Visit report: inland survey office, catamaran unmanned survey boat

The office maps rivers, reservoirs and small harbours with a multibeam sonar. Its crewed launch is too deep for the shallows and ties up three people. It wants an electric catamaran that two people can launch from a slipway. With the sister offices we expect 40 boats a year.

**Size and handling**
- At most 2.8 m long and 1.6 m wide; draught with the sonar up at most 0.4 m.
- 175 kg ready to launch, without payload.
- Comes apart for two people to carry: no piece over 50 kg with the batteries out.
- Travels assembled on their trailer, which holds it between the hulls: 3 g jolts up and down, 0.5 g along.

**Work**
- Payload 45 kg: 15 kg at the sonar mount, 30 kg inside.
- Sonar lowered by remote command within a minute, its face at least 200 mm below everything else; raised, at least 100 mm above the boat's lowest point.
- 7 hours at 2 m/s; 4 m/s for an hour against a current; turns on the spot.
- Camera, obstacle warning ahead, side lights and radio link.
- One stop button for propulsion and sonar movement.

**Must fit**
- Their sonar head: 120 mm across, 60 mm high, six M8 threads on a 90 mm circle, M12 plug.
- Two positioning antennas with 5/8-11 UNC threads, at least 1.3 m apart.
- Their 28.8 V chargers.

**Surroundings**
- Fresh and brackish water, weed, driftwood, strong sun. Electronics to IP65.
- With any one compartment holed it must stay afloat and upright.

**Cost**
- Works cost about €25,000 without the sonar. They have seen dearer boats and turned them down.

**Design reasoning**

## What a survey day demands

Heights are measured from the skeg tips, the boat's lowest point.

- **Energy:** four 28.8 V, 50 Ah packs hold 4 × 28.8 × 50 = 5.76 kWh. Over 7 h that is 820 W, of which electronics and sonar take about 100 W.
- **Road:** I estimate a hull at 40 kg, plus 30 kg of batteries. At 3 g it pulls 70 × 9.81 × 3 / 2 = 1.03 kN on each of two struts, shared evenly.
- **Weed:** at 2 m/s the lowered sonar and its blade show about 0.035 m², so drag is ½ × 1000 × 2² × 0.035 = 70 N. I allow 300 N for a clump of weed.
- **Bottom panels:** ½ × 1000 × 4² = 8 kPa at 4 m/s.

## Choices that set the layout

| Question | Chosen | Rejected, and why |
|---|---|---|
| Lowering the sonar | Vertical slide through a well in the central pod | Swinging pole: 0.7 m long, it puts 15 × 9.81 × 0.7 = 103 N m on its hinge when stowed |
| Steering | Two fixed thrusters, 980 mm apart | Rudders give nothing at standstill; 100 N ahead and 100 N astern give 98 N m |
| Joining the hulls | Four pinned triangles | One 18 × 2 tube per station would see 1,030 × 192 / 363 = 545 MPa |
| Large shells | Vacuum-formed ASA on frames | Carbon sandwich is lighter, but six shells at some 10 h each are 60 h of lay-up per boat; at €50 an hour that is over a tenth of the cost target |

Cost decides the last row, and mass pays for it. One hull shape serves both sides, and all eight lids share a plug.

## Keeping soft shells in shape

ASA takes the sun but is soft. Frames at 413 mm would let the 3.5 mm bottom reach 0.008 × 413² / (2 × 3.5²) = 56 MPa. Floors at 138 mm pitch stiffen it; at the widest gap, 218 mm beside the heat sink, the stress is about 15 MPa. The frames are halved into a keelson, which sets their stations.

Three bulkheads make four bays in each hull. Polyurethane fills the 2 mm between frames and shells, because formed walls vary. Deck and hull lap by 30 mm with at least 1.5 mm of adhesive.

## Hulls that unpin

In each strut the pins stand 201 mm apart in height. The hull's moment becomes 1,030 × 192 / 201 = 0.98 kN at each pin. The top eyes are slotted upright, so the low pin carries all the vertical load: 1.42 kN in all.

- Eye, 20 mm, 54 mm from pin to socket: 1,420 × 54 / 785 = 98 MPa.
- Strut tube beside the inner foot, the tightest place: 1,030 × 49 / 363, plus 10 MPa axial, is 150 MPa. Annealed 316 yields at about 205.

Only the low front eye of each hull locates it lengthwise. The others float, so weld errors do not jam the pins.

## The sonar slide

The blade is a 165 × 48 mm extrusion, hung from two bands on 55 mm uprights. Bush clearance of 0.4 mm over 335 mm allows 0.07° of tilt. The stroke is 500 mm.

The 300 N of weed acts 922 mm below the lower band, and the bands are 301 mm apart. The bushes therefore react 919 and 1,219 N, at any height. Friction at 0.2 is 428 N; with 26 kg hanging that makes 683 N. The screw stands 41 mm off the blade's middle, which loads the bushes further, so it needs some 720 N. It is rated at 750 N.

A Tr16×4 screw at 35 % efficiency needs 750 × 0.004 / (2π × 0.35) = 1.4 N m. At 300 rpm that is 43 W from a 60 W gear motor, and gives 20 mm/s. The 5.2° lead angle holds the load without a brake while friction exceeds 0.09. A belt would need a brake.

Road vibration could creep the screw all the same, and let the sonar down onto the road. On the trailer an M8 road screw through the masthead's floor therefore holds the carriage up. At 3 g it carries 26 × 9.81 × 3 = 765 N, which is 21 MPa. Afloat it is parked in the port arm.

## Thrust, weed and heat

Each motor gives 1,500 W at 4,000 rpm, or 3.6 N m, and 5.4 N m at its peak. Two packs supply 90 A, against 60 A rated. At peak the shaft's net section at the 4 mm pin hole sees 42 MPa.

A 6201 bearing takes thrust both ways; a 6001 floats. Two lip seals run on a ceramic sleeve. A conical guard sheds weed, and a skeg protects the ducted propeller.

The motor drive stands on a heat sink let into the hull's bottom. Five per cent of 1.7 kW is 86 W, which a sealed bay cannot shed to its own air. The drive lifts out through a deck plate.

## Materials and processes at 40 boats

| Pieces | Material | Process | What it asks of the shape |
|---|---|---|---|
| Hulls, decks, pod shells, lids, coamings | ASA | Vacuum forming, routing | Draft and round corners |
| Frames, keelson, well walls | ABS | Laser | Flat, slotted |
| Bow rings | ABS | Turning | Thick wall at the thread |
| Ducts | ASA | Printing | Tail down, on supports |
| Propellers, weed guards | PA12 | Powder sintering | No mould for 80 a year |
| Struts, eyes, pins | 316 | Turning, sawing, welding | Round parts, jigged notches |
| Pod frame | 6061 | Sawing, laser, welding | Vented rails |
| Masthead, carriages, heat sinks | 6061 | Milling | Cut from two sides |
| Motor housings, caps | 6061 | Turning, hard anodising | Stepped bores |
| Blade | 6063 | Extrusion | Constant section |
| Battery trays, racks | 5052 | Laser; trays also folded | Bend radius of one thickness |
| Slide bushes | Acetal | Turning | Snap-in barb |

Motors, drives, batteries, sensors, connectors, latches, hinges, cable chain and bearings are bought.

## Wires that come apart with the boat

One link cable joins each hull to the pod. The thruster's lead plugs into a stern recess. Mast leads run inside the uprights, and the sonar's lead crosses a cable chain and goes down the blade. Every lift lead ends in a plug at a well wall, so the lift comes off whole once the sonar is unscrewed from below.

## Building and servicing

1. Weld the struts and pod frame.
2. Lower each keelson with its frames into a hull; bed the trays and heat sink.
3. Equip the deck, bond it on, then bolt on the pressure-tested thruster.
4. Bed the pod frame, fit the racks and well walls, bond the top on and screw in the eyes.
5. Lower the lift in and add the sonar from below.
6. Strap in the batteries, fit eight pins and plug in two link cables. On the slipway the batteries go in last.

Batteries come out through the hull lids, and electronics are reached through the pod lids. For the road the sonar is raised, and the lids' 6 mm key moves the road screw from the port arm to the masthead.

## Check against the brief

| Target | Verdict |
|---|---|
| 2.8 × 1.6 m | Met: about 2.5 × 1.42 m over lead and rubbing strips |
| Draught 0.4 m | To be tested; estimate 0.30 m loaded |
| 175 kg | Missed: estimate 188 kg, the price of formed shells and their frames. Before release the office must accept the extra 13 kg, or shells and frames must shed it |
| Pieces to 50 kg | To be weighed; estimates are 40 kg for a hull and 49 kg for the pod with its lift, which must come off if the pod exceeds 50 kg. Launching by two is to be tried |
| 45 kg payload | To be tested; rails see about 22 MPa at 3 g |
| Sonar depths, one minute | Depths met: 260 mm below against 200, 240 mm above against 100; 25 s at rated speed, to be tested in weed, as the screw has only 4 % in hand |
| Sonar and antenna fit | Met: six M8 screws on a 90 mm circle, M12 plug; 5/8-11 antenna stems 1,526 mm apart against 1,300 |
| 7 h at 2 m/s; 4 m/s for 1 h | To be tested once the drag is worked out; the hour uses 60 of 100 Ah per hull. The office must say if one charge has to cover both, which needs more packs |
| Turning on the spot | To be tested |
| Camera, warning, lights, radio | Fitted on the mast, with the data radio itself in the pod; warning and radio range are to be tested |
| Stop button | To be tested; it cuts both contactors and the lift |
| 28.8 V chargers | To be tested; the packs are 28.8 V, but the chargers' plug and end voltage are still to be matched |
| IP65, weed, brackish water, sun | To be tested; five zinc anodes are fitted, but the sealed pod's heat in the sun is not yet worked out |
| One bay holed | To be tested; estimate 8° heel, 7° trim |
| 3 g and 0.5 g | To be tested; struts calculate at 150 MPa on an even share. The batteries sit forward, so the front struts' share, 0.5 g along and weld fatigue must still be worked out |
| €25,000 | Not costed; formed shells, shared plugs and untooled prints serve it, but a priced parts list is due before release |

Weak spots: loaded, the raised sonar still trails some 60 mm deep, and its drag must count in the 4 m/s sum. A hard knock on one bow goes through a single fork until the floating eyes touch; that fork has to be calculated for driftwood. The road screw guards the sonar only if the crew remembers to move it; it needs a warning switch, which isn't in the model yet. The extra 13 kg is still open: how thin the shells can be formed, and how far the frames can be cut out, has to be worked out against their stresses, and the model has not yet shed it.

design.py (build123d, millimetres) builds the pieces and their assembly, and ends with product, the parts list, where each made piece names the folder of its shop programs. Its other words: bodies: what moves as one, the first standing still; joins: how the copies of a body hold; joints: a tree, each at 0 in the pose drawn; stops: copies that meet at the end of a range; couples: gears, screws, belts and cables; cables: drawn only; order: each copy with the way it comes from, and how far; show: about six seconds of the product at work; carries: the load of its use; yearly: how many are made in a year; spec: the ratings, loads, sizes and flows of such a product; drives: what moves each axis; tools: tool points with their payload; balances: it walks, flies, swims or balances; unit: two parts of one bought reducer or screw. Part 1 of 6:

FILE: design.py
"""Survey catamaran: x runs aft from the bow, the port hull lies at -y, z = 0 is the tip of the skegs."""

from functools import cache
from math import acos, atan2, copysign, cos, degrees, hypot, pi, radians, sin, sqrt, tan

from build123d import *


SIDES = (-1, 1)  # port, starboard
UP, DOWN, AFT, FORWARD, TO_PORT, TO_STARBOARD = (0, 0, 1), (0, 0, -1), (1, 0, 0), (-1, 0, 0), (0, -1, 0), (0, 1, 0)
BOND = 0.15  # glue line under a loose piece that is pressed home, and in the slots of cut sheet
LAP = 1.5  # least bond line between two shells: it takes up the scatter of their walls and lengths
FRAME_GAP = 2  # bond line between a frame and the formed shells round it, which stray by 1 a side
ELASTIC_BED, RAIL_BED = 3, 4  # polyurethane under aluminium that is bonded to plastic: it gives as the two grow apart
PITCH = {3: 0.5, 4: 0.7, 5: 0.8, 6: 1, 8: 1.25, 10: 1.5, 12: 1.75}  # ISO metric coarse
CLEARANCE = {3: 3.4, 4: 4.5, 5: 5.5, 6: 6.6, 8: 9, 10: 11}

# ---------------------------------------------------------------- sizes: hulls
WALL = 3.5
HULL_Y, DECK_Z = 490, 445
SKIRT, SKIRT_DRAFT, HULL_RIM = 38, 1.5, 8  # the deck's band laps over the hull, whose rim lies just under the sheer
# The lines of a hull from stem to stern: x, half breadth, z
SHEER = [(30, 15, 454), (74, 41, 450), (142, 76, 442), (240, 115, 431), (350, 147, 418), (480, 173, 404), (640, 192, 390),
         (850, 202, 376), (1150, 205, 365), (1500, 206, 358), (1850, 206, 354), (2150, 206, 353), (2459, 206, 353)]
DECK_EDGE = [(66, 12, 570), (106, 27, 570), (168, 48, 570), (260, 75, 570), (365, 100, 570), (490, 121, 570), (645, 136, 570),
             (850, 144, 570), (1150, 148, 570), (1500, 150, 570), (1850, 150, 570), (2150, 150, 570), (2432, 150, 570)]
CHINE = [(138, 17, 286), (173, 34, 276), (228, 58, 264), (307, 88, 252), (400, 116, 241), (515, 142, 230), (660, 163, 220),
         (860, 177, 210), (1150, 186, 200), (1500, 190, 194), (1850, 192, 190), (2150, 193, 189), (2428, 193, 189)]
KEEL = [(166, 12, 244), (188, 12, 220), (228, 12, 177), (294, 12, 131), (387, 12, 106), (505, 12, 99), (655, 12, 98),
        (860, 12, 98), (1150, 16, 102), (1500, 44, 124), (1850, 88, 157), (2150, 104, 166), (2422, 104, 166)]
CHINE_R, STERN_R, DECK_EDGE_R = 14, 25, 15  # the chine's hard edge is rounded
FOREDECK = [(0, 496), (170, 517), (618, 544), (728, DECK_Z), (2600, DECK_Z)]  # x, z of the side view
FOREDECK_BLENDS = (1200, 70, 90)
STRIP_T, STRIP_INNER_END, STRIP_STERN_END = 16, 308, 110
RECESS_X, RECESS_W, RECESS_DEPTH, RECESS_OFF, RECESS_R, RECESS_EDGE_R = 2304, 114, 62, 10, 38, 12  # in the stern, for the thruster's plug
HOOD = (18, 10, 1.5)  # over that plug's socket: length, and its underside and top below the deck
BOW_COVER_X, BOW_RING_D, BOW_COVER_D, BOW_HOLE_D, BOW_RING_T, BOW_COVER_T = 447, 222, 208, 198, 3, 3
BOW_THREAD, BOW_PITCH, BOW_SEAL_D, BOW_SEAL_Z, BOW_DEPTH = 180, 2, 184, -4, 20
BOW_RIM_T, BOW_GROOVE = 7, (2.7, 1.5)  # the cover's threaded rim, which backs its spanner holes; its O-ring's groove: width, and depth from the ring's bore
PLATE_X, PLATE_L, PLATE_W, PLATE_T, PLATE_R = 2206, 114, 220, 4, (6, 8)  # the motor drive lifts out through this plate's opening
PLATE_BOSS, PLATE_GROOVE, PLATE_SCREW_PITCH, PLATE_RING = (90, 180, 8), (8, 2), (84, 208), (126, 228, 12)
SINK, SINK_BOSS, SINK_SCREW_PITCH, SINK_RING_T = (124, 192, 4), (84, 152, 14), (104, 168), 15  # in the hull's bottom, where the water cools it
ANODE, ANODE_STUD = (22, 8), (6, 10)  # flats and height; thread and length
FOAM_T, FOAM_SEAT = 3, 2  # a foam gasket, free and squeezed
LINK_SOCKET_AT, BUTTON_AT = (2410, -80), (2412, 148)  # x, outboard of the hull's centre line
PANEL_THREAD, PANEL_TAIL, PLUG_SEAT, PLUG_NUT, PLUG_L = 20, 22, 18, 55, 87  # M20x1.5 sockets
POWER_THREAD, LINK_D = 28, 9  # M28x1.5 sockets for the thrusters; the cable from hull to pod
BUTTON_THREAD = 22  # M22x1 push buttons
# Every sealed room breathes through a membrane. Those of a hull lie in the deck's inboard side, under the pod; the battery bays' also let gas out
BREATHER, BATTERY_VENT, VENT_TAIL = (20, 26, 10), (32, 40, 14), 14  # M20x1.5 and M32x1.5: thread, outside, height
BREATHER_X, BATTERY_VENT_X, VENT_Z = (740, 1860), (930, 1450), 408
STRUT_X = (812, 2113)

# ---------------------------------------------------------------- sizes: lids
HATCH_PITCH, HATCH_OFF = 413, 14
HATCH_X = [1037 + k * HATCH_PITCH for k in range(3)]
LID_L, LID_W, LID_H, LID_R, LID_EDGE_R, LID_WALL, LID_LIFT, DRAFT = 388, 260, 24, 20, 7, 3, 4, 4
COAMING_H, COAMING_IN, OPENING_IN, GASKET_IN, GASKET_T = 19, 6, 21, (10, 21), 9  # measured in from the lid's edge
COAMING_FLANGE, DECK_OPENING_IN = 6, 5  # a coaming is a piece of its own, bonded in from below
HINGE_PITCH, HINGE_W, HINGE_OUT, HINGE_UP, HINGE_LEAF, LID_OPEN = 276, 32, 9, 7, 2.5, 95
HINGE_SCREWS, HINGE_FOOT, HINGE_STUD = 18, 16, 37  # between a leaf's screws, and from the axis to them
LATCH_IN, LATCH_THREAD, LATCH_KEY, POD_LATCH_PITCH = 32, 18, 6, 324  # M18x1 quarter-turn latches, worked by a hexagon key
LID_TOP = LID_LIFT + LID_H

# ---------------------------------------------------------------- sizes: inside the hulls
BULKHEAD_T, ARCH = 5, (300, 262, 395, 40)  # the arch's opening: width, z of its sill and of its top, radius
FRAME_BITE = 0.5  # a frame is measured so far behind its front face, for the flare of the bow
BACKING_T, STRUT_BACKING_W, HINGE_BAR, FOOT_BACKING = 6, 30, (HINGE_PITCH + HINGE_W + 4, 16, 12), (30, 196, 20)
BAR_ROOM = 8  # a frame stands so far ahead of each strut's bar: the deck comes down clear of it, and the nuts are reached through the hatches
STRUT_FRAME_X = [x - STRUT_BACKING_W / 2 - BAR_ROOM - BULKHEAD_T / 2 for x in STRUT_X]
BULKHEAD_X, ARCH_X = [STRUT_FRAME_X[0], *(x + HATCH_PITCH / 2 for x in HATCH_X[:2])], STRUT_FRAME_X[1]
FLOOR_PITCH, BOW_FLOOR_TOP, FLOOR_TOP = HATCH_PITCH / 3, 300, 250  # floors stiffen the bottom between the bulkheads
FLOOR_X = dict(zip("ABCDEFGHI", (BULKHEAD_X[1] + k * FLOOR_PITCH for k in (-6, -5, -4, -2, -1, 1, 2, 4, 5))))
LIMBER_D, LIMBER_AT = 12, (12, 18)  # beside the keelson, and over a frame's lower edge
BATTERY, BATTERY_R, TRAY_L, TRAY_Z, TRAY_T, TRAY_PLAY, TRAY_LEG, CHOCK_H = (320, 190, 190), 8, 380, 192, 2, 1, 30, 20
# The frames are halved into a keelson, which sets their stations and holds them square.
HALVING, KEELSON_END, KEELSON_TOP, KEELSON_STATIONS = 24, 20, (TRAY_Z - ELASTIC_BED, 220), 36
STRAP_PITCH, STRAP_W, STRAP_T = 200, 25, 1.5
# A pack's two leads are single cores of 10 mm2, each in a gland of its own; they run along the inboard side.
BATTERY_LEAD_D, MAIN_LEAD_D, POWER_WAYS, POWER_Z, BATTERY_PLUG = 7, 9, (-168, -136, -104, -72), 400, -60
PANEL_Z, PANEL, FUSES_AT, CONTACTOR_AT = 290, (340, 90, 6), -85, 70
LEAK_SENSOR, LEAK_AT, LEAK_WAY = (36, 22, 12), (30, 16), (-165, 366)  # one on the keelson so far behind each bulkhead, and so high; y and z of their line
FOAM, FOAM_Z = (220, 230, 220), 210
# Cases of bought units: length between their ears, width, height
UNITS = {"drive": (120, 80, 42), "fuses": (124, 70, 55), "contactor": (46, 46, 58), "computer": (190, 120, 55), "receiver": (100, 70, 32),
         "inertial": (60, 55, 38), "converter": (90, 60, 34), "control": (55, 40, 20), "switch": (95, 65, 28), "radio": (100, 70, 30),
         **dict.fromkeys(("fore branches", "aft branches"), (60, 48, 22))}
EAR, EAR_T, DRIVE_PLUG, DRIVE_PLUG_OFF = 7, 3, (44, 20, 16), 22

# ---------------------------------------------------------------- sizes: thrusters (z aft from the duct's mouth, y up)
DUCT_X, SHAFT_Z = 2372, 95
DUCT_R, DUCT_BORE_R, DUCT_TAIL_R, DUCT_L, SKEG_L, GUARD_L = 70, 60, 63.5, 112, 26, 148
FOOT_T, FOOT_SCREWS_Z, FOOT_SCREWS_X, FOOT_CABLE_X, GUARD_SCREW_R, GUARD_RING_T = 24, (-67, 23), 82, 62, 66, 5
FOOT_RAIL_W, SADDLE, KNEE = 22, (95, 48, 14), (56, 26)  # the saddle's half width, length and y of its underside; length and depth of the knee under a rail
SKEG_T, SKEG_ROOT_R, VANE_T, GUARD_RIBS, GUARD_RIB_T = 10, 16, 8, 12, 3
FOOT_SLEEVE, HUB_SLEEVE = (14, 18, 1.5), (7, 10, 1)  # steel sleeves take the screws' preload through the plastic: outside, flange, its thickness
# A foot sleeve is pressed into the duct warm. Its bore (ISO 273 coarse) and its way through the hull take up the print's shrinkage and the scatter of the bonded bars.
FOOT_SLEEVE_BORE, FOOT_WAY_D, FOOT_POCKET_D = 10, 17, 19  # the last is the room for its flange in the saddle
MOTOR_D, MOTOR_FRONT, CARRIER_T, MOTOR_PCD, HUB_T = 70, -196, 8, 54, 8
LEAD_D, CORE_D = 16, 6  # three cores of 10 mm2
LEAD_Z, LEAD_THREAD, LEAD_FLAT, LEAD_FLAT_L, PENETRATOR_H = -52, 22, 31.5, 32, 7  # the seat of an M22x1.5 cable penetrator
STATOR_D, STATOR_Z, END_WINDINGS, ROTOR_D, SHAFT_D, SHAFT_BODY_D = 60, (-156, -96), (14, 16), 33, 12, 16
# The lead's cores and their splices lie in the room between the bearing's wall and the winding, round a tube that keeps them off the shaft.
BEARING_WALL, SHAFT_GUARD, CORE_COIL_R = (27, 4), (18, 22, 31), 22  # bore and thickness; bore, outside and collar
# The lips run on a ground ceramic sleeve. Behind the tail bearing's seat the shaft is thinner, so that the bearing passes over it freely.
SHAFT_TAIL_D, WEAR_SLEEVE, LIP_SEAL = 10, (14, 15), (24, 7)  # outside and length of both
TAIL_BEARING_Z, NOSE_BEARING_Z, NOSE_SEAL_Z, NOSE_SCREW_Z, NOSE_L, SEAL_Z = -28, -184, -181, -190, 24, (-14, -7)
NOSE_MOUTH = (62, -187, -184)  # wider than the O-ring as far as the screw holes go, then a cone: diameter, and z of the cone's ends
CIRCLIP = (11.5, 1.1, 1)  # DIN 471 for a shaft of 12: groove, its width, thickness
PROP_PITCH, PROP_Z, PROP_HUB_D, PROP_PIN_Z, PROP_PIN_L = 135, (16, 56), 40, 19, 28
PROP_BLADE = [(12, 28, 7), (26, 42, 5.5), (38, 48, 4.5), (49, 44, 3.5), (57, 26, 2.6)]  # radius, chord, thickness
FOOT_TOP = KEEL[-1][2] - SHAFT_Z

# ---------------------------------------------------------------- sizes: struts (y out from the boat's centre line)
TUBE_D, TUBE_WALL, COPE_LAND, FOOT_D, FOOT_FLANGE = 18, 2, 4, 26, (1.5, 5)  # the flange's underside and top, over the deck
# A foot's shoulder passes through the deck and bears on the backing bar, so that its nut (15 N m, 7.5 kN) clamps metal only. The flange lies on sealant.
FOOT_SHOULDER_D, FOOT_HOLE_D, FOOT_THREAD, STUD_L = 18, 20, 10, 22
LOW_PIN, TOP_PIN = (298, 479), (305, 680)
POST_Y, NODE_Y, NODE_D, NODE_SOCKET = 356, 648, 26, 6
BRACE = ((630, LOW_PIN[1]), (POST_Y, 664))
FORK_D, FORK_TIP, FORK_HEAD, FORK_SLOT, FORK_THROAT, LOW_FORK_L, TOP_FORK_L = 26, 12, 24, 14, 14, 32, 68
EYE_D, EYE_L, EYE_FLAT, PIN_D, LOW_EYE_RISE, LANYARD_DROP = 20, 54, 19, 8, 45, 95
# The low front eye fills its fork and locates a hull fore and aft. The others float in theirs, and the top ones are slotted up and down.
EYE_T, FLOATING_EYE_T, EYE_SLOT = 13, 8, 12
# An eye's full shank takes the bending in a reamed socket; its M12 stud only sets the reach, in half turns against a jig.
EYE_SHANK, EYE_THREAD, EYE_STUD, EYE_SOCKET, EYE_SOCKET_BORE = 21, 12, 20, (30, 42), 25
EYE_WAY_D, EYE_SEALANT_L, EYE_SEALANT_AT = 28, 13, (39, 24)  # the hole in the shell, and its sealant on a low and a top eye

# ---------------------------------------------------------------- sizes: pod
POD_FLOOR, POD_SEAM, POD_KNUCKLE, POD_FLOOR_WALL = 500, 584, 636, 4.5
# Outlines of the pod: z, half width, x of the nose, radius of the front, x of the aft face
POD_TOP = [(560, 292, 498, 462, 2286), (POD_KNUCKLE, 290, 500, 460, 2284), (860, 222, 660, 420, 2200)]
POD_CORNERS, POD_EDGE_R, POD_KNUCKLE_R = (60, 32), 16, 14
POD_ROOF, POD_ROOF_BLENDS = [(400, 792), (1135, 833), (1435, 766), (2400, 766)], (40, 60)
POD_LAP = (8, 28)  # the bottom's collar inside the top, above the seam
POD_BILGE_HALF, POD_BILGE_R = 276, 26
POD_CHIN = [(400, 592), (780, POD_FLOOR), (2400, POD_FLOOR)]
WELL_X, WELL_HALF, WELL_R, WELL_LIP = (1150, 1838), 216, 8, (14, 3)  # the lip's depth and thickness
POD_LID_X = (947, 1988)
GNSS = [(667, 826), (2193, 794)]  # x, and z of the stem's foot
GNSS_D, GNSS_STEM_D, GNSS_STEM_L, GNSS_GLAND = 165, 25, 42, (14, -52)
GNSS_BOSS_D, GNSS_BOSS_R, GNSS_FOOT_R = 45, 14, 8
POD_SOCKET_Y, POD_SOCKET_Z, STOP_Z = 170, 726, 700
RAIL_Y, RAIL_W, RAIL_H, RAIL_WALL = 200, 40, 80, 3
FRAME_T, FRAME_WAIST, FRAME_LAND, PAD = 15, 45, 12, (30, 28, 12)
POD_SOLE = POD_FLOOR + POD_FLOOR_WALL
RAIL_Z, RAIL_GAP = POD_SOLE + RAIL_BED, 3  # a well wall's notches leave so much round the welded rails
RAIL_TOP = RAIL_Z + RAIL_H
POD_BULKHEAD_X, ACCESS, ACCESS_Y, ACCESS_Z, ACCESS_R = (1144, 1844), (130, 80, 4), 135, 692, 14
POD_BREATHER_AT = (-120, 576)  # y and z on both well walls
GROMMET_Y, GROMMET_Z, GROMMET_D = 60, 550, 50
LANES = {"network": (6, 14, 8), "supply": (6, 14, -4), "serial": (4, 0, -2), "leak": (3, -10, -10), "position": (4, 2, 14)}  # cables through both grommets: size, y, z
SMA_THREAD = 6.35  # 1/4-36 UNS
# Every lead of the lift ends in a plug at a well wall: the plug's thread, y and z
WALL_SOCKETS = {"port radio": (SMA_THREAD, -78, 576), "starboard radio": (SMA_THREAD, -52, 576), "control": (SMA_THREAD, -26, 576), "motor": (12, 0, 576),
                "port light": (8, -52, 550), "starboard light": (8, -26, 550), "upper limit": (8, 0, 550),
                "camera": (8, -78, 550), "radar": (8, -78, 524), "lower limit": (8, 0, 524), "sonar": (12, -60, 550)}
WALL_THREAD, WALL_TAIL, WALL_FLANGE, WALL_BARREL, WALL_PLUG_L = 16, 10, 4, 14, 42  # M16x1.5
POD_LEAK_AT = ((1060, 120), (1930, 120))  # a leak sensor on the floor of each dry bay
RACK_X, RACK, RACK_PADS, RACK_WINDOW, RACK_WINDOW_OFF = (985, 1977), (250, 430, 5), 200, (44, 170), 88
RACK_Z = RAIL_TOP + PAD[2]
RACK_UNITS = [{"computer": (-55, 0, 90), "receiver": (45, 148, 0), "inertial": (45, -148, 0), "fore branches": (-62, -148, 0)},  # x, y and turn on each rack
              {"converter": (64, 135, 0), "control": (64, -135, 0), "switch": (-60, 135, 0), "radio": (-60, -135, 0), "aft branches": (-36, 0, 90)}]
BOARD_AT, BOARD, BOARD_HOLE_IN, STANDOFF_L = 50, (110, 150, 2), 5, 12

# ---------------------------------------------------------------- sizes: lift (x aft from the blade's middle)
LIFT_X, STROKE = 1387, 500
UPRIGHT_OFF, UPRIGHT_D, UPRIGHT_WALL = 128, 55, 3
UPRIGHT_BORE, UPRIGHT_PCD, PLUG_RIM, PLUG_DEPTH = 24, 37, 4, 30
SOCKET_PILOT = (25, 21, 8)  # it locates an upright in the base: outside, bore, length
BLADE_CHORD, BLADE_T, BLADE_EDGE_R, BLADE_Z = 165, 48, 12, (405, 1499)
BLADE_WALL, BLADE_WEB, BLADE_VOID, BLADE_PORT = 3, 10, 63, 71
BLADE_PLAY, GUIDE_PLAY = 1, 2  # room for the extrusion's scatter: it is bedded true in the bands, and the guide only fends it off
BAND_W, BAND_H, BAND_Z, BUSH_D, BUSH_FLANGE, BUFFER_T = 68, 32, (1176, 1477), 60, 2, 8
BUSH_BARB, BARB_ROOM = 0.4, (61.5, 4)  # the bush snaps into a counterbore
BASE_T, BASE_PADS, BASE_BEAM, GUIDE, GUIDE_SCREWS, SOCKET_D, SOCKET_FLOOR = 12, 280, (340, 90, 44), (188, 76, 15), (120, 58), 65, 14
BASE_Z = RACK_Z
BASE_TOP = BASE_Z + BASE_T
SOCKET_TOP = BAND_Z[0] - STROKE - BUFFER_T
CARRIAGE_TOP = BAND_Z[1] + BAND_H
HEAD_Z = CARRIAGE_TOP + BUSH_FLANGE + BUFFER_T
HEAD_L, HEAD_W, HEAD_H, HEAD_R, HEAD_FLOOR, HEAD_CHANNEL, HEAD_END, CHANNEL_R = 330, 76, 29, 6, 10, 56, 12, 7
LUG_X, LUG_HALF, LUG_T, LUG_SCREWS = (-32, 104), 72, 8, [(-20, 60), (36, 60), (92, 60)]
SCREW_OFF, SCREW_D, SCREW_LEAD, SCREW_END, NUT_D, NUT_PCD, NUT_FLANGE, BEARING_LEDGE = 41, 16, 4, 972, 26, 38, 5, 3  # Tr16x4
SWITCH_AT, SWITCH_GAP, WAY_D, WAY_Z = (86, 18), 2, 14, 1538  # limit switches, and the cable ways in the masthead
ROAD_SCREW_AT, ROAD_SCREW_PARK = (-76, -20), (-62, 64)  # on the trailer it ties the carriage to the masthead; afloat it stands in the port arm
CAN_D, CAN_BORE, CAN_H, CAN_FLANGE_D, CAN_FLANGE_T, CAN_PCD, CAP_D, CAP_T = 45, 39, 97, 64, 4, 54, 55, 12
MOTOR_FLANGE_T, LIFT_MOTOR, LIFT_MOTOR_PCD, MOTOR_PILOT = 6, (36, 78), 28, (22, 2)
FLANGE_PILOT = (40, 2)  # centres the motor on the screw's bearings
CAP_SPIGOT, CAP_SEAL_Z, CAN_MOUTH = 17, -13.5, (40.5, -8.8, -11)  # the mouth lets the O-ring past the screw holes
CAP_ROOM, CAP_LEAD_Z, CAP_LEAD_D, CAP_LEAD_TURN = [(30, -11), (18, 10)], 5.5, 8, 60  # room for the motor's terminals and plug: diameter, z of its roof
HEAD_TOP = HEAD_Z + HEAD_H
CAN_Z = HEAD_TOP + MOTOR_FLANGE_T
CAN_SEAL, CAN_GROOVE = (42, 2), (2.7, 1.5)  # an O-ring in each face of the motor's flange, inside its screws: bore and cord; the groove's width and depth
CHAIN_R, CHAIN_H, CHAIN_W, CHAIN_LINK, CHAIN_BEND_Z, CHAIN_SCREWS = 48, 24, 26, 30, 1779, 45
CHAIN_OFF = 2 * CHAIN_R - UPRIGHT_OFF
# The chain's fixed end is sunk into the fore upright's cap, so that 661 of it roll freely where the stroke needs 621.
CHAIN_SUNK, CHAIN_POCKET, CHAIN_CAP_FLOOR, CHAIN_CAP_WAY, CHAIN_CAP_SCREWS, CHAIN_EAR = 40, (41, 27, 6.5), 10, (29, 16, -5.5), (10, 37), (16.5, 10)
CHEEK_X, CHEEK_L, CHEEK_T, CHEEK_SCREWS, END_SCREWS = -146, 36, 3, (20, 14), 44  # bright plates on the masthead's sides and aft end
SHORT_TAP = 6.1  # M4 threads for those plates and the chain's moving end: the drill's point stays inside a wall of 10
ARM_T, ARM_Z, ROD_STUD, LIGHT_STUD = 8, HEAD_Z + LUG_T, 26, 22
ARM_ROOT, ARM_TIP, ARM_TIP_R = (-89, 121, 41), (69, 462), 33
ARM_WINDOW = [(-38, 96), (69, 96), (38, 280)]
ROD_AT, INNER_ROD_AT, ROD_TOP, LIGHT_AT, STAY_Y = (56, 374), (-63, 98), 2370, (69, 445), 318
STAY_W, STAY_T, STAY_TAB, STAY_SCREW_Z = 12, 2, (10, 6), CAN_Z + CAN_H - 6
CAMERA_X, CAMERA_Z, CAMERA_PCD, CAMERA_LEAD = -219, 1572, 50, 24
RADAR, RADAR_X, RADAR_Z, RADAR_SCREWS = (28, 90, 64), -208, 1447, (30, 1494)
BRACKET_T, BRACKET_W, BRACKET_Z, BRACKET_SCREWS = 3, 60, 1508, (44, 1534)
SHOE_T, NECK_D, NECK_BORE, NECK_L, NECK_SCREWS, FLANGE_D, FLANGE_T, SONAR_PCD, ISOLATOR_T = 12, 60, 34, 48, (40, 26), 115, 22, 90, 18
SONAR_PLATE, SONAR, LINE_EYE_X = (214, 164, 5), (120, 60), (840, 2090)
SONAR_WAY, SHOE_SLOT, SONAR_DRAIN, SONAR_SOCKET_X, SHOE_ANODE_X, SONAR_BUSH = 10, (37, 17), 12, -7, 48, (11, 16, 2)
NECK_TOP = BLADE_Z[0] - SHOE_T
FLANGE_Z = NECK_TOP - NECK_L - FLANGE_T
SONAR_Z = FLANGE_Z - ISOLATOR_T - SONAR_PLATE[2]


# ---------------------------------------------------------------- features that many pieces use
ON_BASE = (Align.CENTER, Align.CENTER, Align.MIN)


def toward(at, way, x=None):
    """The place at a point whose z points a given way."""
    return (Plane(at, x, way) if x else Plane(at, z_dir=way)).location


def around(diameter, count, start=0):
    return [(diameter / 2 * cos(a), diameter / 2 * sin(a)) for a in (radians(start + 360 * k / count) for k in range(count))]


def corners(length, width):
    return [(i * length / 2, j * width / 2) for i in SIDES for j in SIDES]


def hole(d, at, depth, along=DOWN, **more):
    return {"at": tuple(at), "along": tuple(along), "d": d, "depth": depth, **more}


def clear(m, at, depth, along=DOWN):
    return hole(CLEARANCE[m], at, depth, along)


def sunk(m, at, depth, along=DOWN):
    return hole(CLEARANCE[m], at, depth, along, countersink=round(2.24 * m + 0.2, 1))


def tap_drill(m, pitch):
    return round(m - pitch + 0.01, 1)


def tapped(m, at, depth, along=DOWN, pitch=None, through=False):
    """A thread of that depth; in a blind hole the tap drill goes three pitches further."""
    lead = pitch or PITCH[m]
    return hole(tap_drill(m, lead), at, depth if through else depth + 3 * lead, along, tap=m, tap_depth=depth, pitch=lead, through=through)


def placed(place, holes):
    """The holes as they lie in the frame in which that place is given."""
    turn = Location((0, 0, 0), place.orientation)
    return [{**h, "at": tuple((place * Pos(h["at"])).position), "along": tuple((turn * Pos(h["along"])).position)} for h in holes]


def mirrored(holes):
    flip = lambda x, y, z: (x, -y, z)
    return [{**h, "at": flip(*h["at"]), "along": flip(*h["along"])} for h in holes]


@cache
def hole_shape(d, depth, tap, tap_depth, countersink):
    """A hole along z, with its thread at the major diameter."""
    if tap and tap_depth >= depth:
        d, tap = tap, None
    mouth = [(tap / 2, 0), (tap / 2, tap_depth), (d / 2, tap_depth)] if tap else [(countersink / 2, 0), (d / 2, (countersink - d) / 2)] if countersink else [(d / 2, 0)]
    with BuildPart() as shape:
        revolve(half_section([(0, -0.5), (mouth[0][0], -0.5), *mouth[0 if countersink else 1:], (d / 2, depth), (0, depth)]))
    return shape.part


def drill(holes):
    """Cuts the holes from the part that is being built."""
    shapes = [hole_shape(h.get("ream", h["d"]), h["depth"], h.get("tap"), h.get("tap_depth"), h.get("countersink")) for h in holes]
    add([toward(h["at"], h["along"]) * shape for h, shape in zip(holes, shapes)], mode=Mode.SUBTRACT)


def heads(place, holes, proud=0.0):
    """The places of the screws that go into those holes of a placed piece, their heads so far off its face."""
    return [place * toward(Vector(h["at"]) - Vector(h["along"]) * proud, -Vector(h["along"])) for h in holes]


def half_section(points):
    """The section of a round piece from (radius, z) points; a third value is a chamfer, or a fillet if negative."""
    with BuildSketch(Plane.XZ) as section:
        with BuildLine():
            Polyline([p[:2] for p in points], close=True)
        make_face()
        for r, z, size in (p for p in points if len(p) == 3):
            corner = section.vertices().sort_by_distance((r, z))[0]
            chamfer(corner, size) if size > 0 else fillet(corner, -size)
    return section.sketch


def rod(d, low, high, at=(0, 0), mode=Mode.ADD):
    """A round feature along z on the part that is being built."""
    with Locations((*at, low)):
        Cylinder(d / 2, high - low, align=ON_BASE, mode=mode)


def hexagon(flats, low, high, mode=Mode.ADD):
    with BuildSketch(Plane.XY.offset(low)) as section:
        RegularPolygon(flats / 2, 6, major_radius=False)
    extrude(section.sketch, amount=high - low, mode=mode)


def slab(length, width, radius, low, high, at=(0, 0), mode=Mode.ADD):
    """A feature with round corners along z on the part that is being built."""
    with BuildSketch(Plane.XY.offset(low)) as outline:
        with Locations(at):
            RectangleRounded(length, width, radius)
    extrude(outline.sketch, amount=high - low, mode=mode)


def block(x, y, z, mode=Mode.ADD):
    """A square feature between three pairs of limits on the part that is being built."""
    with Locations((sum(x) / 2, sum(y) / 2, sum(z) / 2)):
        Box(abs(x[1] - x[0]), abs(y[1] - y[0]), abs(z[1] - z[0]), mode=mode)


def flange(x, y, heading, width, leg, angle, thickness):
    """A bend of one thickness's radius and its straight leg, which leave a sheet's edge at x, y; a positive angle folds up."""
    inner = thickness
    centre = Vector(0, thickness + inner if angle > 0 else -inner)
    spoke = lambda r, share: centre + Vector(0, -r if angle > 0 else r).rotate(Axis.Z, angle * share)
    run = Vector(leg, 0).rotate(Axis.Z, angle)
    with BuildPart() as bent:
        with BuildSketch(Plane.XZ.rotated((0, 0, heading))):
            with BuildLine():
                for r in (inner, inner + thickness):
                    ThreePointArc(spoke(r, 0), spoke(r, 0.5), spoke(r, 1))
                Polyline(spoke(inner, 1), spoke(inner, 1) + run, spoke(inner + thickness, 1) + run, spoke(inner + thickness, 1))
                Line(spoke(inner, 0), spoke(inner + thickness, 0))
            make_face()
        extrude(amount=width / 2, both=True)
    return bent.part.moved(Pos(x, y))


# ---------------------------------------------------------------- the skins
def closed(line, nose=1.0):
    """A hull's line, from the middle of its round stem to the point where its round stern corner meets the transom."""
    points = [Vector(p) for p in line]
    first, along = points[0], entry(points).normalized()
    bulge = nose * first.Y * tan((pi / 2 - atan2(along.Y, hypot(along.X, along.Z))) / 2)
    return [Vector(first.X, 0, first.Z) - Vector(along.X, 0, along.Z).normalized() * bulge, *points, points[-1] + (STERN_R, -STERN_R, 0)]


def entry(points):
    """The way in which a line leaves the stem, for each mm along the hull."""
    a, b = (SHEER[k][0] - SHEER[0][0] for k in (1, 2))
    return ((points[1] - points[0]) * (b / a) - (points[2] - points[0]) * (a / b)) / (b - a)


def fair(line):
    """The curve of a line up to its last, straight run. All lines share the sheer's stations."""
    stations = [row[0] for row in SHEER[:-1]]
    run = (line[-2] - line[-3]) / (SHEER[-1][0] - stations[-1])
    return Edge.make_spline(line[1:-2], tangents=[entry(line[1:]), run], parameters=stations, scale=False)


def tangents(line):
    curve = fair(line).geom_adaptor()
    ways = [Vector(curve.DN(row[0], 1)).normalized() for row in SHEER[:-1]]
    return [Vector(TO_STARBOARD), *ways, ways[-1], Vector(TO_PORT)]


def panels(lines, k, j, along):
    """The ways across the panels that meet at point j of line k, the lower one first."""
    ways = [lines[i + 1][j] - lines[i][j] for i in (k - 1, k) if 0 <= i < len(lines) - 1]
    if k == 0 and lines[0][0].Z != lines[0][-1].Z:  # the keel's flat
        ways.insert(0, -entry(lines[0][1:]) if j == 0 else Vector(AFT if j > len(SHEER) else TO_STARBOARD))
    return [(way - along * way.dot(along)).normalized() for way in ways]


def inset(lines, wall):
    """The lines, lowest first, moved inward by a wall's thickness, with mitres between the panels."""
    moved = []
    for k, line in enumerate(lines):
        moved.append([])
        for j, along in enumerate(tangents(line)):
            normals = [along.cross(way) for way in panels(lines, k, j, along)]
            level = Vector(normals[0].X, normals[0].Y, 0)
            step = (normals[0] + normals[1]) / (1 + normals[0].dot(normals[1])) if len(normals) == 2 else level / level.dot(level)
            moved[k].append(line[j] + step * wall)
    return moved


def blend(lines, k, wall):
    """Three lines of an arc that takes the place of the edge along line k."""
    arc = [], [], []
    for j, along in enumerate(tangents(lines[k])):
        in_transom = k and j > len(SHEER)  # there the chine's arc lies flat
        low, high = panels(lines, k, j, Vector() if in_transom else along)
        turn = acos(min(low.dot(high), 1))
        reach = 9 if in_transom else max(CHINE_R * tan(turn / 2), 1.5) - wall * tan(turn / 2)
        middle = (high - low) * reach / (4 * cos(turn / 4) ** 2)
        for row, step in zip(arc, (-low * reach, middle, high * reach)):
            row.append(lines[k][j] + step)
    return arc


def ring(line):
    """The edges of a line and its mirror image, closed by a round stem and the transom."""
    flip = lambda p: Vector(p.X, -p.Y, p.Z)
    stem, first, *_, last, transom = line
    quarter = 4 * (sqrt(2) - 1) / 3
    corner = [last, last + Vector((transom.X - last.X) * quarter, 0), transom + Vector(0, last.Y - transom.Y, last.Z - transom.Z) * quarter, transom]
    side = lambda f: [fair([f(p) for p in line]), Edge.make_line(f(line[-3]), f(last)), Edge.make_bezier(*map(f, corner))]
    return [Edge.make_three_point_arc(flip(first), stem, first), Edge.make_line(transom, flip(transom)), *side(Vector), *side(flip)]


def planked(lines, wall=0, blended=0):
    """The solid whose ruled panels run between the lines; the edges along the lowest few are rounded."""
    lines = inset(lines, wall) if wall else lines
    levels = [[ring(row) for row in blend(lines, k, wall)] if k < blended else [ring(line)] for k, line in enumerate(lines)]
    faces = [Face.make_surface_from_curves(a, b) for low, high in zip(levels, levels[1:]) for a, b in zip(low[-1], high[0])]
    for rings in levels[:blended]:
        faces += Shell.make_loft([Wire([r[i] for i in (0, 2, 3, 4, 1, 7, 6, 5)]) for r in rings]).faces()
    for stem, _, *sides in (levels[0][0], levels[-1][0]):
        faces.append(Face(Wire([stem, Edge.make_line(stem @ 0, stem @ 1)])))
        faces += [Face.make_surface_from_curves(a, b) for a, b in zip(sides[:3], sides[3:])]
    return Solid(Shell(faces)).fix()


def beside_sheer(inward, drop=0.0, z=None, lean=0.0):
    """A line so far inside and under the sheer; with z, carried on from there to that level, leaning outward as it rises."""
    line = []
    for point, along in zip(closed(SHEER), tangents(closed([(x, b, 0) for x, b, _ in SHEER]))):
        level = point.Z - drop if z is None else z
        step = inward - (level - point.Z + drop) * tan(radians(lean))
        line.append(Vector(point.X + along.Y * step, point.Y - along.X * step, level))
    return line


def at_station(line, x):
    """Half breadth and height of a line at x."""
    point = fair(line).intersect(Plane.YZ.offset(x)).vertices()[0]
    return point.Y, point.Z


def at_height(low, high, z):
    return low[0] + (high[0] - low[0]) * (z - low[1]) / (high[1] - low[1]), z


def sheer_view(drop):
    ends = [(-80, SHEER[0][2] + 9), *((x, z) for x, _, z in SHEER), (2580, SHEER[-1][2])]
    return Edge.make_spline([Vector(x, z - drop) for x, z in ends])


@cache
def under_sheer(drop, half_width=500):
    """All that lies lower than so far under the sheer."""
    top = sheer_view(drop)
    with BuildPart() as below:
        with BuildSketch(Plane.XZ):
            with BuildLine():
                add(top)
                Polyline(top @ 1, ((top @ 1).X, 0), ((top @ 0).X, 0), top @ 0)
            make_face()
        extrude(amount=half_width, both=True)
    return below.part


def side_view(points, blends, wall, low):
    """What lies under a blended line of x, z, a wall's thickness down."""
    slopes = [(b[1] - a[1]) / (b[0] - a[0]) for a, b in zip(points, points[1:])]
    heights = [a[1] - m * a[0] - wall * hypot(1, m) for a, m in zip(points, slopes)]
    knees = [(c2 - c1) / (m1 - m2) for m1, m2, c1, c2 in zip(slopes, slopes[1:], heights, heights[1:])]
    line = [(x, m * x + c) for x, m, c in zip([points[0][0], *knees], slopes, heights)]
    line.append((points[-1][0], slopes[-1] * points[-1][0] + heights[-1]))
    with BuildSketch(Plane.XZ) as view:
        Polygon((line[0][0], low), (line[-1][0], low), *line[::-1], align=None)
        for (x, z), radius, m1, m2 in zip(line[1:], blends, slopes, slopes[1:]):
            fillet(view.vertices().sort_by_distance((x, z))[0], radius + (wall if m2 > m1 else -wall))
    return view.sketch


def on_slope(points, x, y=0):
    """The place on a side view's line at x, square to it."""
    (x0, z0), (x1, z1) = next(pair for pair in zip(points, points[1:]) if x < pair[1][0])
    return Location((x, y, z0 + (z1 - z0) * (x - x0) / (x1 - x0)), (0, -degrees(atan2(z1 - z0, x1 - x0)), 0))


def rim_of(faces):
    """The edges round a patch of faces."""
    edges = [edge for face in faces for edge in face.edges()]
    return [edge for edge in edges if sum(edge.is_same(other) for other in edges) == 1]


def lid_outline(inward, z=0.0):
    with BuildSketch(Plane.XY.offset(z)) as outline:
        RectangleRounded(LID_L - 2 * inward, LID_W - 2 * inward, max(LID_R - inward, 7))
    return outline.sketch


@cache
def lid_body(inward, low, high, edge_r):
    """A drafted block with a lid's outline, so far inside it at z = 0."""
    with BuildPart() as body:
        extrude(lid_outline(inward + low * tan(radians(DRAFT)), low), amount=high - low, taper=DRAFT)
        fillet(body.edges().group_by(Axis.Z)[-1], edge_r)
    return body.part


def hull_lines():
    slope = tan(radians(SKIRT_DRAFT))
    rim = WALL + LAP - HULL_RIM * slope
    return [closed(KEEL, 0.65), closed(CHINE), beside_sheer(rim + (SKIRT - HULL_RIM) * slope, SKIRT), beside_sheer(rim, HULL_RIM, 490, SKIRT_DRAFT)]


def deck_lines(low=280):
    return [beside_sheer(0, 0, low, -SKIRT_DRAFT), closed(SHEER), closed(DECK_EDGE)]


@cache
def hull_body(wall):
    """A hull as one solid; with a wall, the room in it."""
    return planked(hull_lines(), wall, blended=2)


HATCHES = [Pos(x, HATCH_OFF, DECK_Z) for x in HATCH_X]


@cache
def deck_body(wall):
    """The starboard deck as one solid; with a wall, the room under it."""
    sides, view = planked(deck_lines(280 - wall), wall), side_view(FOREDECK, FOREDECK_BLENDS, wall, 200)
    grown = wall * (1 / cos(radians(DRAFT)) - tan(radians(DRAFT)))
    with BuildPart() as recess:
        with BuildSketch(Plane.XY.offset(DECK_Z - RECESS_DEPTH - wall)):
            with Locations((RECESS_X + 200, RECESS_OFF)):
                RectangleRounded(400 + 2 * grown, RECESS_W + 2 * grown, RECESS_R + grown)
        extrude(amount=RECESS_DEPTH + 20, taper=-DRAFT)
        fillet(recess.edges().group_by(Axis.Z)[0], RECESS_EDGE_R + wall)
    with BuildPart() as deck:
        add(sides)
        extrude(view, amount=300, both=True, mode=Mode.INTERSECT)
        fillet(rim_of([f for f in deck.faces() if f.normal_at().Z > 0.6 and abs(f.center().Y) < 1]), DECK_EDGE_R - wall)
        add(recess.part, mode=Mode.SUBTRACT)
        fillet(deck.edges(Select.NEW), RECESS_EDGE_R - wall)
    return deck.part


def pod_outline(z, half, nose, front_r, aft, inward):
    corner = nose + front_r - sqrt(front_r**2 - half**2)
    with BuildSketch(Plane.XY.offset(z)) as outline:
        with BuildLine():
            ThreePointArc((corner, half), (nose, 0), (corner, -half))
            Polyline((corner, -half), (aft, -half), (aft, half), (corner, half))
        make_face()
        fillet(outline.vertices().group_by(Axis.X)[0], POD_CORNERS[0] - inward)
        fillet(outline.vertices().group_by(Axis.X)[-1], POD_CORNERS[1] - inward)
    return outline.sketch.face()


def pod_row(rows, z, wall=0.0):
    """The sizes of a pod shell's outline at a level, a wall's thickness inside it."""
    a, b = next((pair for pair in zip(rows, rows[1:]) if z <= pair[1][0]), rows[-2:])
    half, nose, front_r, aft = (u + (v - u) * (z - a[0]) / (b[0] - a[0]) for u, v in zip(a[1:], b[1:]))
    side, front, back = (wall * hypot(1, (b[i] - a[i]) / (b[0] - a[0])) for i in (1, 2, 4))
    return z, half - side, nose + front, front_r - front, aft - back, side


POD_HATCHES = [on_slope(POD_ROOF, x) * Rot(0, 0, 90) for x in POD_LID_X]


def gnss_boss(wall, lean=20):
    grow = tan(radians(lean))
    top = GNSS_BOSS_D / 2 - wall / cos(radians(lean)) + wall * grow
    with BuildPart() as boss:
        revolve(half_section([(0, -wall), (top, -wall, wall - GNSS_BOSS_R), (top + 34 * grow, -wall - 34), (0, -wall - 34)]))
    return boss.part


@cache
def pod_top_body(wall):
    outlines = [pod_outline(*pod_row(POD_TOP, row[0] - wall / 4, wall)) for row in POD_TOP]
    view, boss = side_view(POD_ROOF, POD_ROOF_BLENDS, wall, 400), gnss_boss(wall)
    with BuildPart() as top:
        loft(outlines, ruled=True)
        fillet(top.edges().filter_by_position(Axis.Z, POD_KNUCKLE - 3, POD_KNUCKLE + 1), POD_KNUCKLE_R - wall)
        extrude(view, amount=400, both=True, mode=Mode.INTERSECT)
        fillet(rim_of([f for f in top.faces() if f.normal_at().Z > 0.9]), POD_EDGE_R - wall)
        with Locations([(x, 0, z) for x, z in GNSS]):
            add(boss)
        fillet(top.edges(Select.NEW), GNSS_FOOT_R + wall)
    return top.part


def pod_bottom_rows():
    _, half, nose, front_r, aft, _ = pod_row(POD_TOP, POD_SEAM + POD_LAP[1], WALL + LAP)
    collar = lambda z, out: (z, half + out, nose - out, front_r + out, aft + out)
    return [(POD_FLOOR - 10, POD_BILGE_HALF, nose + 10, front_r - 10, aft - 4), collar(POD_SEAM + POD_LAP[0], -0.5), collar(POD_SEAM + POD_LAP[0] + 60, 1)]


@cache
def pod_bottom_body(wall):
    outlines = [pod_outline(*pod_row(pod_bottom_rows(), row[0], wall)) for row in pod_bottom_rows()]
    chin = side_view(POD_CHIN, (300,), -wall, 400)
    with BuildPart() as bottom:
        loft(outlines, ruled=True)
        extrude(chin, amount=400, both=True, mode=Mode.SUBTRACT)
        fillet(rim_of([f for f in bottom.faces() if f.normal_at().Z < -0.9]), POD_BILGE_R - wall)
    return bottom.part


# ---------------------------------------------------------------- standard parts
KEY = {3: 2.5, 4: 3, 5: 4, 6: 5, 8: 6}
CAP_HEAD = {3: 5.5, 4: 7, 5: 8.5, 6: 10, 8: 13}
NYLOC = {4: (7, 3.2, 5), 6: (10, 5.2, 7), 8: (13, 6.8, 9.2), 10: (16, 8.4, 11.4)}  # flats, height of the hexagon, height
THIN_NUT = {8: (13, 4), 10: (16, 5), 12: (18, 6), 16: (24, 8), 20: (30, 10), 22: (27, 4), 28: (33, 6), 32: (41, 7)}
E_CLIP = {8: (16, 1, 6.8)}  # outside, thickness, gap
GLAND = {12: (15, 16.8, 22), 16: (19, 21.3, 25)}  # flats, dome, height
BEARING = {6001: (28, 8, 17.1), 6201: (32, 10, 18.4)}  # outside, width, outside of the inner ring
WASHER_T, SUNK = 1.6, -0.1  # a countersunk head lies just under the face
LARGE_WASHER, FOOT_WASHER = (8.4, 24, 2), (10.5, 20, 2)
SEAL_T, SEAL_SEAT = 1, 0.8  # a rubber washer, free and squeezed


@cache
def make_cap_screw(m, length):
    with BuildPart() as screw:
        revolve(half_section([(0, m), (CAP_HEAD[m] / 2, m, m / 10), (CAP_HEAD[m] / 2, 0), (m / 2, 0), (m / 2, -length, m / 10), (0, -length)]))
        hexagon(KEY[m], m / 2, m, Mode.SUBTRACT)
    return screw.part


@cache
def make_button_screw(m, length):
    with BuildPart() as screw:
        with BuildSketch(Plane.XZ):
            with BuildLine():
                crown = RadiusArc((0.95 * m, m / 12), (0.39 * m, 0.55 * m), -m)
                Polyline(crown @ 1, (0, 0.55 * m), (0, -length), (m / 2, -length), (m / 2, 0), (0.95 * m, 0), crown @ 0)
            make_face()
        revolve()
        hexagon(KEY[m] * 0.8, m / 5, m, Mode.SUBTRACT)
    return screw.part


@cache
def make_sunk_screw(m, length):
    with BuildPart() as screw:
        revolve(half_section([(0, 0), (1.12 * m, 0), (m / 2, -0.62 * m), (m / 2, -length, m / 10), (0, -length)]))
        hexagon(KEY[m] * 0.8, -m / 2, 0, Mode.SUBTRACT)
    return screw.part


@cache
def make_tapping_screw():
    with BuildPart() as screw:
        revolve(half_section([(0, 2.9), (3.3, 2.9, -1.3), (3.3, 0), (1.75, 0), (1.75, -13.2), (0.35, -16), (0, -16)]))
    return screw.part


@cache
def make_nyloc(m):
    flats, hexagon_h, height = NYLOC[m]
    with BuildPart() as nut:
        hexagon(flats, 0, hexagon_h)
        rod(0.94 * flats, hexagon_h, height)
        rod(m, 0, height, mode=Mode.SUBTRACT)
    return nut.part


@cache
def make_thin_nut(m):
    flats, height = THIN_NUT[m]
    with BuildPart() as nut:
        hexagon(flats, 0, height)
        revolve(half_section([(m / 2, 0), (flats / 2, 0), (0.6 * flats, height / 4), (0.6 * flats, 0.75 * height), (flats / 2, height), (m / 2, height)]), mode=Mode.INTERSECT)
    return nut.part


@cache
def make_flanged_sleeve(bore, outside, flange_d, flange_t, length):
    """Its flange lies on z = 0."""
    with BuildPart() as sleeve:
        revolve(half_section([(bore / 2, flange_t), (flange_d / 2, flange_t), (flange_d / 2, 0), (outside / 2, 0), (outside / 2, -length, 0.3), (bore / 2, -length)]))
    return sleeve.part


@cache
def make_anode():
    with BuildPart() as anode:
        hexagon(ANODE[0], 0, ANODE[1])
        chamfer(anode.edges().group_by(Axis.Z)[-1], 2)
        rod(ANODE_STUD[0], -ANODE_STUD[1], 0)
    return anode.part


def anode_seat(at, along, through=0):
    return tapped(ANODE_STUD[0], at, through or ANODE_STUD[1] + 0.5, along, through=bool(through))


@cache
def make_ring(bore, outside, height):
    """A washer, a standoff or a bearing's ring."""
    with BuildPart() as part:
        rod(outside, 0, height)
        rod(bore, 0, height, mode=Mode.SUBTRACT)
    return part.part


@cache
def make_washer():
    return make_ring(8.4, 16, WASHER_T)


@cache
def make_flat_seal(bore, outside):
    return make_ring(bore, outside, SEAL_T)


@cache
def make_inner_ring(size):
    return make_ring(SHAFT_D, BEARING[size][2], BEARING[size][1])


@cache
def make_outer_ring(size):
    """The outer ring with its balls and seals."""
    outside, width, inner = BEARING[size]
    lip = outside / 2 - 2.5
    with BuildPart() as part:
        revolve(half_section([(inner / 2 + 0.05, 0.3), (lip, 0.3), (lip, 0), (outside / 2, 0), (outside / 2, width), (lip, width), (lip, width - 0.3),
                              (inner / 2 + 0.05, width - 0.3)]))
    return part.part


@cache
def make_o_ring(bore, cord):
    with BuildPart() as part:
        Torus((bore + cord) / 2, cord / 2)
    return part.part

@cache
def make_gland(m):
    flats, dome, height = GLAND[m]
    bore = m / 2 - 2.8
    with BuildPart() as gland:
        revolve(half_section([(bore, -8), (m / 2, -8), (m / 2, 5.5), (dome / 2, 5.5), (dome / 2, height, -2.5), (bore, height)]))
        hexagon(flats, 0, 3.5)
        rod(2 * bore, 0, 3.5, mode=Mode.SUBTRACT)
    return gland.part


# ---------------------------------------------------------------- bought units that several places use
def ears(unit, depth=EAR_T):
    """The holes in a unit's ears."""
    length, width, _ = UNITS[unit]
    rows = [0] if width < 75 else [side * (width / 2 - 2 * EAR) for side in SIDES]
    return [clear(4, (side * (length / 2 + EAR), y, EAR_T), depth) for side in SIDES for y in rows]


def seats(unit, depth, through=False):
    """The threads that take a unit's screws, in the face on which it stands."""
    return [tapped(4, (*h["at"][:2], 0), depth, through=through) for h in ears(unit)]


@cache
def make_unit(unit):
    length, width, height = UNITS[unit]
    with BuildPart() as case:
        slab(length + 4 * EAR, width, 4, 0, EAR_T)
        if unit == "contactor":
            rod(width - 2, EAR_T, height)
            for side in SIDES:
                rod(8, height, height + 12, (side * 12, 0))
        else:
            slab(length, width, 5, EAR_T, height)
            chamfer(case.edges().group_by(Axis.Z)[-1], 1.5)
        if unit == "drive":  # the keyed plugs of its supply and its motor
            for side in SIDES:
                slab(*DRIVE_PLUG[:2], 4, height, height + DRIVE_PLUG[2], (0, side * DRIVE_PLUG_OFF))
        if unit == "computer":
            with Locations((0, 0, height)), GridLocations(12, 0, 13, 1):
                Box(7, width - 50, 16, mode=Mode.SUBTRACT)
        drill(ears(unit))
    return case.part


@cache
def make_socket(m):
    with BuildPart() as socket:
        r = m / 2
        revolve(half_section([(0, -PANEL_TAIL), (r, -PANEL_TAIL, 1), (r, SEAL_SEAT), (r + 3, SEAL_SEAT), (r + 3, 4), (r, 4), (r, PLUG_SEAT, 1), (0, PLUG_SEAT)]))
        block((-1.5, 1.5), (r - 5, r), (PLUG_SEAT - 5, PLUG_SEAT), Mode.SUBTRACT)  # keyway
    return socket.part


@cache
def make_coupling(m):
    """The ring that screws a plug to its socket."""
    with BuildPart() as part:
        revolve(half_section([(m / 2, 5), (m / 2 + 4.5, 5, 1), (m / 2 + 4.5, 30, 1), (m / 2, 30)]))
        with PolarLocations(m / 2 + 5, 12):
            rod(3, 5, 30, mode=Mode.SUBTRACT)
    return part.part


@cache
def make_plug(m):
    with BuildPart() as plug:
        r = m / 2
        revolve(half_section([(0, PLUG_SEAT), (r - 0.1, PLUG_SEAT), (r - 0.1, 30), (r + 2, 30), (r + 2, PLUG_NUT, 1), (0, PLUG_NUT)]))
    return plug.part


@cache
def make_plug_nut(m, cable_d):
    with BuildPart() as nut:
        r, bore = m / 2 + 2, cable_d / 2 + 0.1
        revolve(half_section([(bore, PLUG_NUT), (r, PLUG_NUT, 1), (r, PLUG_L - 12), (r - 3.5, PLUG_L), (bore, PLUG_L)]))
    return nut.part


@cache
def make_wall_socket(m):
    with BuildPart() as socket:
        revolve(half_section([(0, -WALL_TAIL), (WALL_THREAD / 2, -WALL_TAIL, 1), (WALL_THREAD / 2, 0), (m / 2, 0), (m / 2, WALL_BARREL, 0.5), (0, WALL_BARREL)]))
        hexagon(WALL_THREAD + 3, 0, WALL_FLANGE)
    return socket.part


@cache
def make_wall_plug(m):
    with BuildPart() as plug:
        r, mouth = m / 2 + 1.5, WALL_FLANGE + 2
        revolve(half_section([(m / 2, mouth), (r, mouth, 0.5), (r, WALL_PLUG_L - 12), (r - 1.5, WALL_PLUG_L), (0, WALL_PLUG_L), (0, WALL_BARREL), (m / 2, WALL_BARREL)]))
    return plug.part


@cache
def make_vent(m, outside, height):
    """Air passes under the rim of its cap, and through a membrane that keeps the water out."""
    r, cap, membrane = m / 2, outside / 2, height - 5
    with BuildPart() as vent:
        revolve(half_section([(r - 3, -VENT_TAIL), (r, -VENT_TAIL, 1), (r, SEAL_SEAT), (cap, SEAL_SEAT), (cap, height, -1.5), (0, height), (0, membrane), (r - 3, membrane)]))
        with Locations((0, 0, height - 3)), PolarLocations(cap, 6):
            Box(6, m / 3, 2, mode=Mode.SUBTRACT)
    return vent.part


@cache
def make_button():
    with BuildPart() as button:
        r = BUTTON_THREAD / 2
        revolve(half_section([(0, -PANEL_TAIL), (r, -PANEL_TAIL, 1), (r, SEAL_SEAT), (15, SEAL_SEAT), (15, 6), (13.5, 6), (13.5, 22, -5), (0, 22)]))
    return button.part


# ---------------------------------------------------------------- lids (origin on the deck, hinges at -y)
HINGES = [Pos(side * HINGE_PITCH / 2, -LID_W / 2 - HINGE_OUT) for side in SIDES]
FOOT_HOLES = [clear(4, (side * HINGE_SCREWS / 2, -HINGE_FOOT, HINGE_LEAF), HINGE_LEAF) for side in SIDES]
HINGE_SEATS = [h for hinge in HINGES for h in placed(hinge * Pos(0, 0, -HINGE_LEAF), [{**h, "depth": WALL + 1} for h in FOOT_HOLES])]
STUD_HOLES = [h for hinge in HINGES for h in placed(hinge, [clear(4, (side * HINGE_SCREWS / 2, HINGE_STUD, LID_TOP), LID_WALL + 1) for side in SIDES])]
HINGE_BACKING = Pos(0, -LID_W / 2 - HINGE_OUT - HINGE_FOOT, -WALL - BOND - HINGE_BAR[2])


def latches(pitch, turns=(0,)):
    return [Rot(0, 0, turn) * Pos(side * pitch / 2, LID_W / 2 - LATCH_IN, LID_TOP) for turn in turns for side in SIDES]


def latch_holes(places):
    return [hole(LATCH_THREAD + 0.25, place.position, LID_WALL + 1) for place in places]


HULL_LATCHES, FRONT_LATCHES, AFT_LATCHES = latches(HINGE_PITCH), latches(POD_LATCH_PITCH), latches(POD_LATCH_PITCH, (0, 180))
HULL_LID_HOLES = STUD_HOLES + latch_holes(HULL_LATCHES)
FRONT_LID_HOLES = STUD_HOLES + latch_holes(FRONT_LATCHES)
AFT_LID_HOLES = latch_holes(AFT_LATCHES)


def lid_room():
    return lid_body(LID_WALL, 0, LID_TOP - LID_WALL, LID_EDGE_R - LID_WALL)


def lid_shell(holes):
    outside, room = lid_body(0, LID_LIFT, LID_TOP, LID_EDGE_R), lid_room()
    with BuildPart() as lid:
        add(outside)
        add(room, mode=Mode.SUBTRACT)
        drill(holes)
    return lid.part


@cache
def make_hull_lid():
    return lid_shell(HULL_LID_HOLES)


def make_front_lid():
    return lid_shell(FRONT_LID_HOLES)


def make_aft_lid():
    return lid_shell(AFT_LID_HOLES)


@cache
def make_gasket():
    """Drawn free: the latches squeeze it by a third on the coaming."""
    with BuildPart() as gasket:
        extrude(lid_outline(GASKET_IN[0]), amount=GASKET_T)
        extrude(lid_outline(GASKET_IN[1]), amount=GASKET_T, mode=Mode.SUBTRACT)
    return gasket.part


COAMING_FOOT = -2 * WALL - BOND


def coaming_body(wall):
    return lid_body(COAMING_IN + wall, COAMING_FOOT - wall, COAMING_H - wall, LID_EDGE_R - wall)


@cache
def make_coaming():
    outside, room = coaming_body(0), coaming_body(WALL)
    with BuildPart() as coaming:
        with Locations((0, 0, COAMING_FOOT)):
            Box(LID_L + 2 * COAMING_FLANGE, LID_W + 2 * COAMING_FLANGE, WALL, align=ON_BASE)
        add(outside)
        add(room, mode=Mode.SUBTRACT)
        extrude(lid_outline(OPENING_IN), amount=COAMING_H, mode=Mode.SUBTRACT)
    return coaming.part


def hatch_opening():
    with BuildPart() as opening:
        extrude(lid_outline(DECK_OPENING_IN), amount=12, both=True)
    return opening.part


HINGE_BACKING_HOLES = [tapped(4, (h["at"][0], 0, HINGE_BAR[2]), 7.5) for h in HINGE_SEATS]  # blind, to keep the water out


@cache
def make_hinge_backing():
    with BuildPart() as strip:
        Box(*HINGE_BAR, align=ON_BASE)
        drill(HINGE_BACKING_HOLES)
    return strip.part


def knuckle(d, low, high, mode=Mode.ADD):
    with Locations(toward((0, 0, HINGE_UP), AFT)):
        rod(d, low, high, mode=mode)


@cache
def make_hinge_foot():
    half = HINGE_W / 2
    with BuildPart() as foot:
        block((-half, half), (-HINGE_FOOT - 7, 0), (0, HINGE_LEAF))
        block((-half, half), (-5, 0), (0, HINGE_UP))
        knuckle(10, -half, half)
        block((-half / 2, half / 2), (-6, 6), (0, 2 * HINGE_UP), Mode.SUBTRACT)
        knuckle(4, -half, half)
        drill(FOOT_HOLES)
    return foot.part


@cache
def make_hinge_strap():
    half, seat, top = HINGE_W / 2, LID_TOP + SEAL_SEAT, LID_TOP + SEAL_SEAT + HINGE_LEAF
    with BuildPart() as strap:
        with BuildSketch(Plane.YZ) as side:
            Polygon((2, HINGE_UP + 7), (5, HINGE_UP + 7), (7, seat), (HINGE_STUD + 7, seat), (HINGE_STUD + 7, top), (4, top), align=None)
            fillet(side.vertices().sort_by_distance((4, top))[0], 4)
        extrude(amount=half, both=True)
        block((0.1 - half / 2, half / 2 - 0.1), (2, 5), (HINGE_UP, HINGE_UP + 7))
        knuckle(10, 0.1 - half / 2, half / 2 - 0.1)
        knuckle(4.06, -half, half, Mode.SUBTRACT)
        for side in SIDES:
            rod(4, LID_TOP - 9, seat, (side * HINGE_SCREWS / 2, HINGE_STUD))
    return strap.part


@cache
def make_hinge_pad():
    """It seals the holes of a strap's studs."""
    with BuildPart() as pad:
        slab(HINGE_W, 14, 2, 0, SEAL_T)
        for side in SIDES:
            rod(4, 0, SEAL_T, (side * HINGE_SCREWS / 2, 0), Mode.SUBTRACT)
    return pad.part


PAWL_Z = COAMING_H - WALL - LID_TOP  # the pawl bears under the coaming's rim


@cache
def make_latch_housing():
    with BuildPart() as housing:
        r = LATCH_THREAD / 2
        revolve(half_section([(5.05, PAWL_Z + 0.1), (8, PAWL_Z + 0.1), (8, -6), (10.5, -6), (10.5, -LID_WALL), (r, -LID_WALL), (r, 5), (5.05, 5)]))
    return housing.part


@cache
def make_latch_bezel():
    with BuildPart() as bezel:
        revolve(half_section([(LATCH_THREAD / 2, SEAL_SEAT), (13, SEAL_SEAT), (13, 5, 1.5), (LATCH_THREAD / 2, 5)]))
    return bezel.part


@cache
def make_latch_pawl():
    with BuildPart() as pawl:
        with BuildSketch(Plane.XZ.offset(8)):  # its two ramps draw the lid down
            Polygon((-9, PAWL_Z - 4.8), (9, PAWL_Z - 4.8), (9, PAWL_Z - 3.2), (1.5, PAWL_Z), (-1.5, PAWL_Z), (-9, PAWL_Z - 3.2), align=None)
        extrude(amount=-30)
        rod(35, PAWL_Z - 5, PAWL_Z, mode=Mode.INTERSECT)
        rod(10, PAWL_Z - 4, 5.1)
        revolve(half_section([(0, 5.1), (8.5, 5.1), (8.5, 10, 1), (0, 10)]))
        hexagon(LATCH_KEY, 3, 10, Mode.SUBTRACT)
    return pawl.part
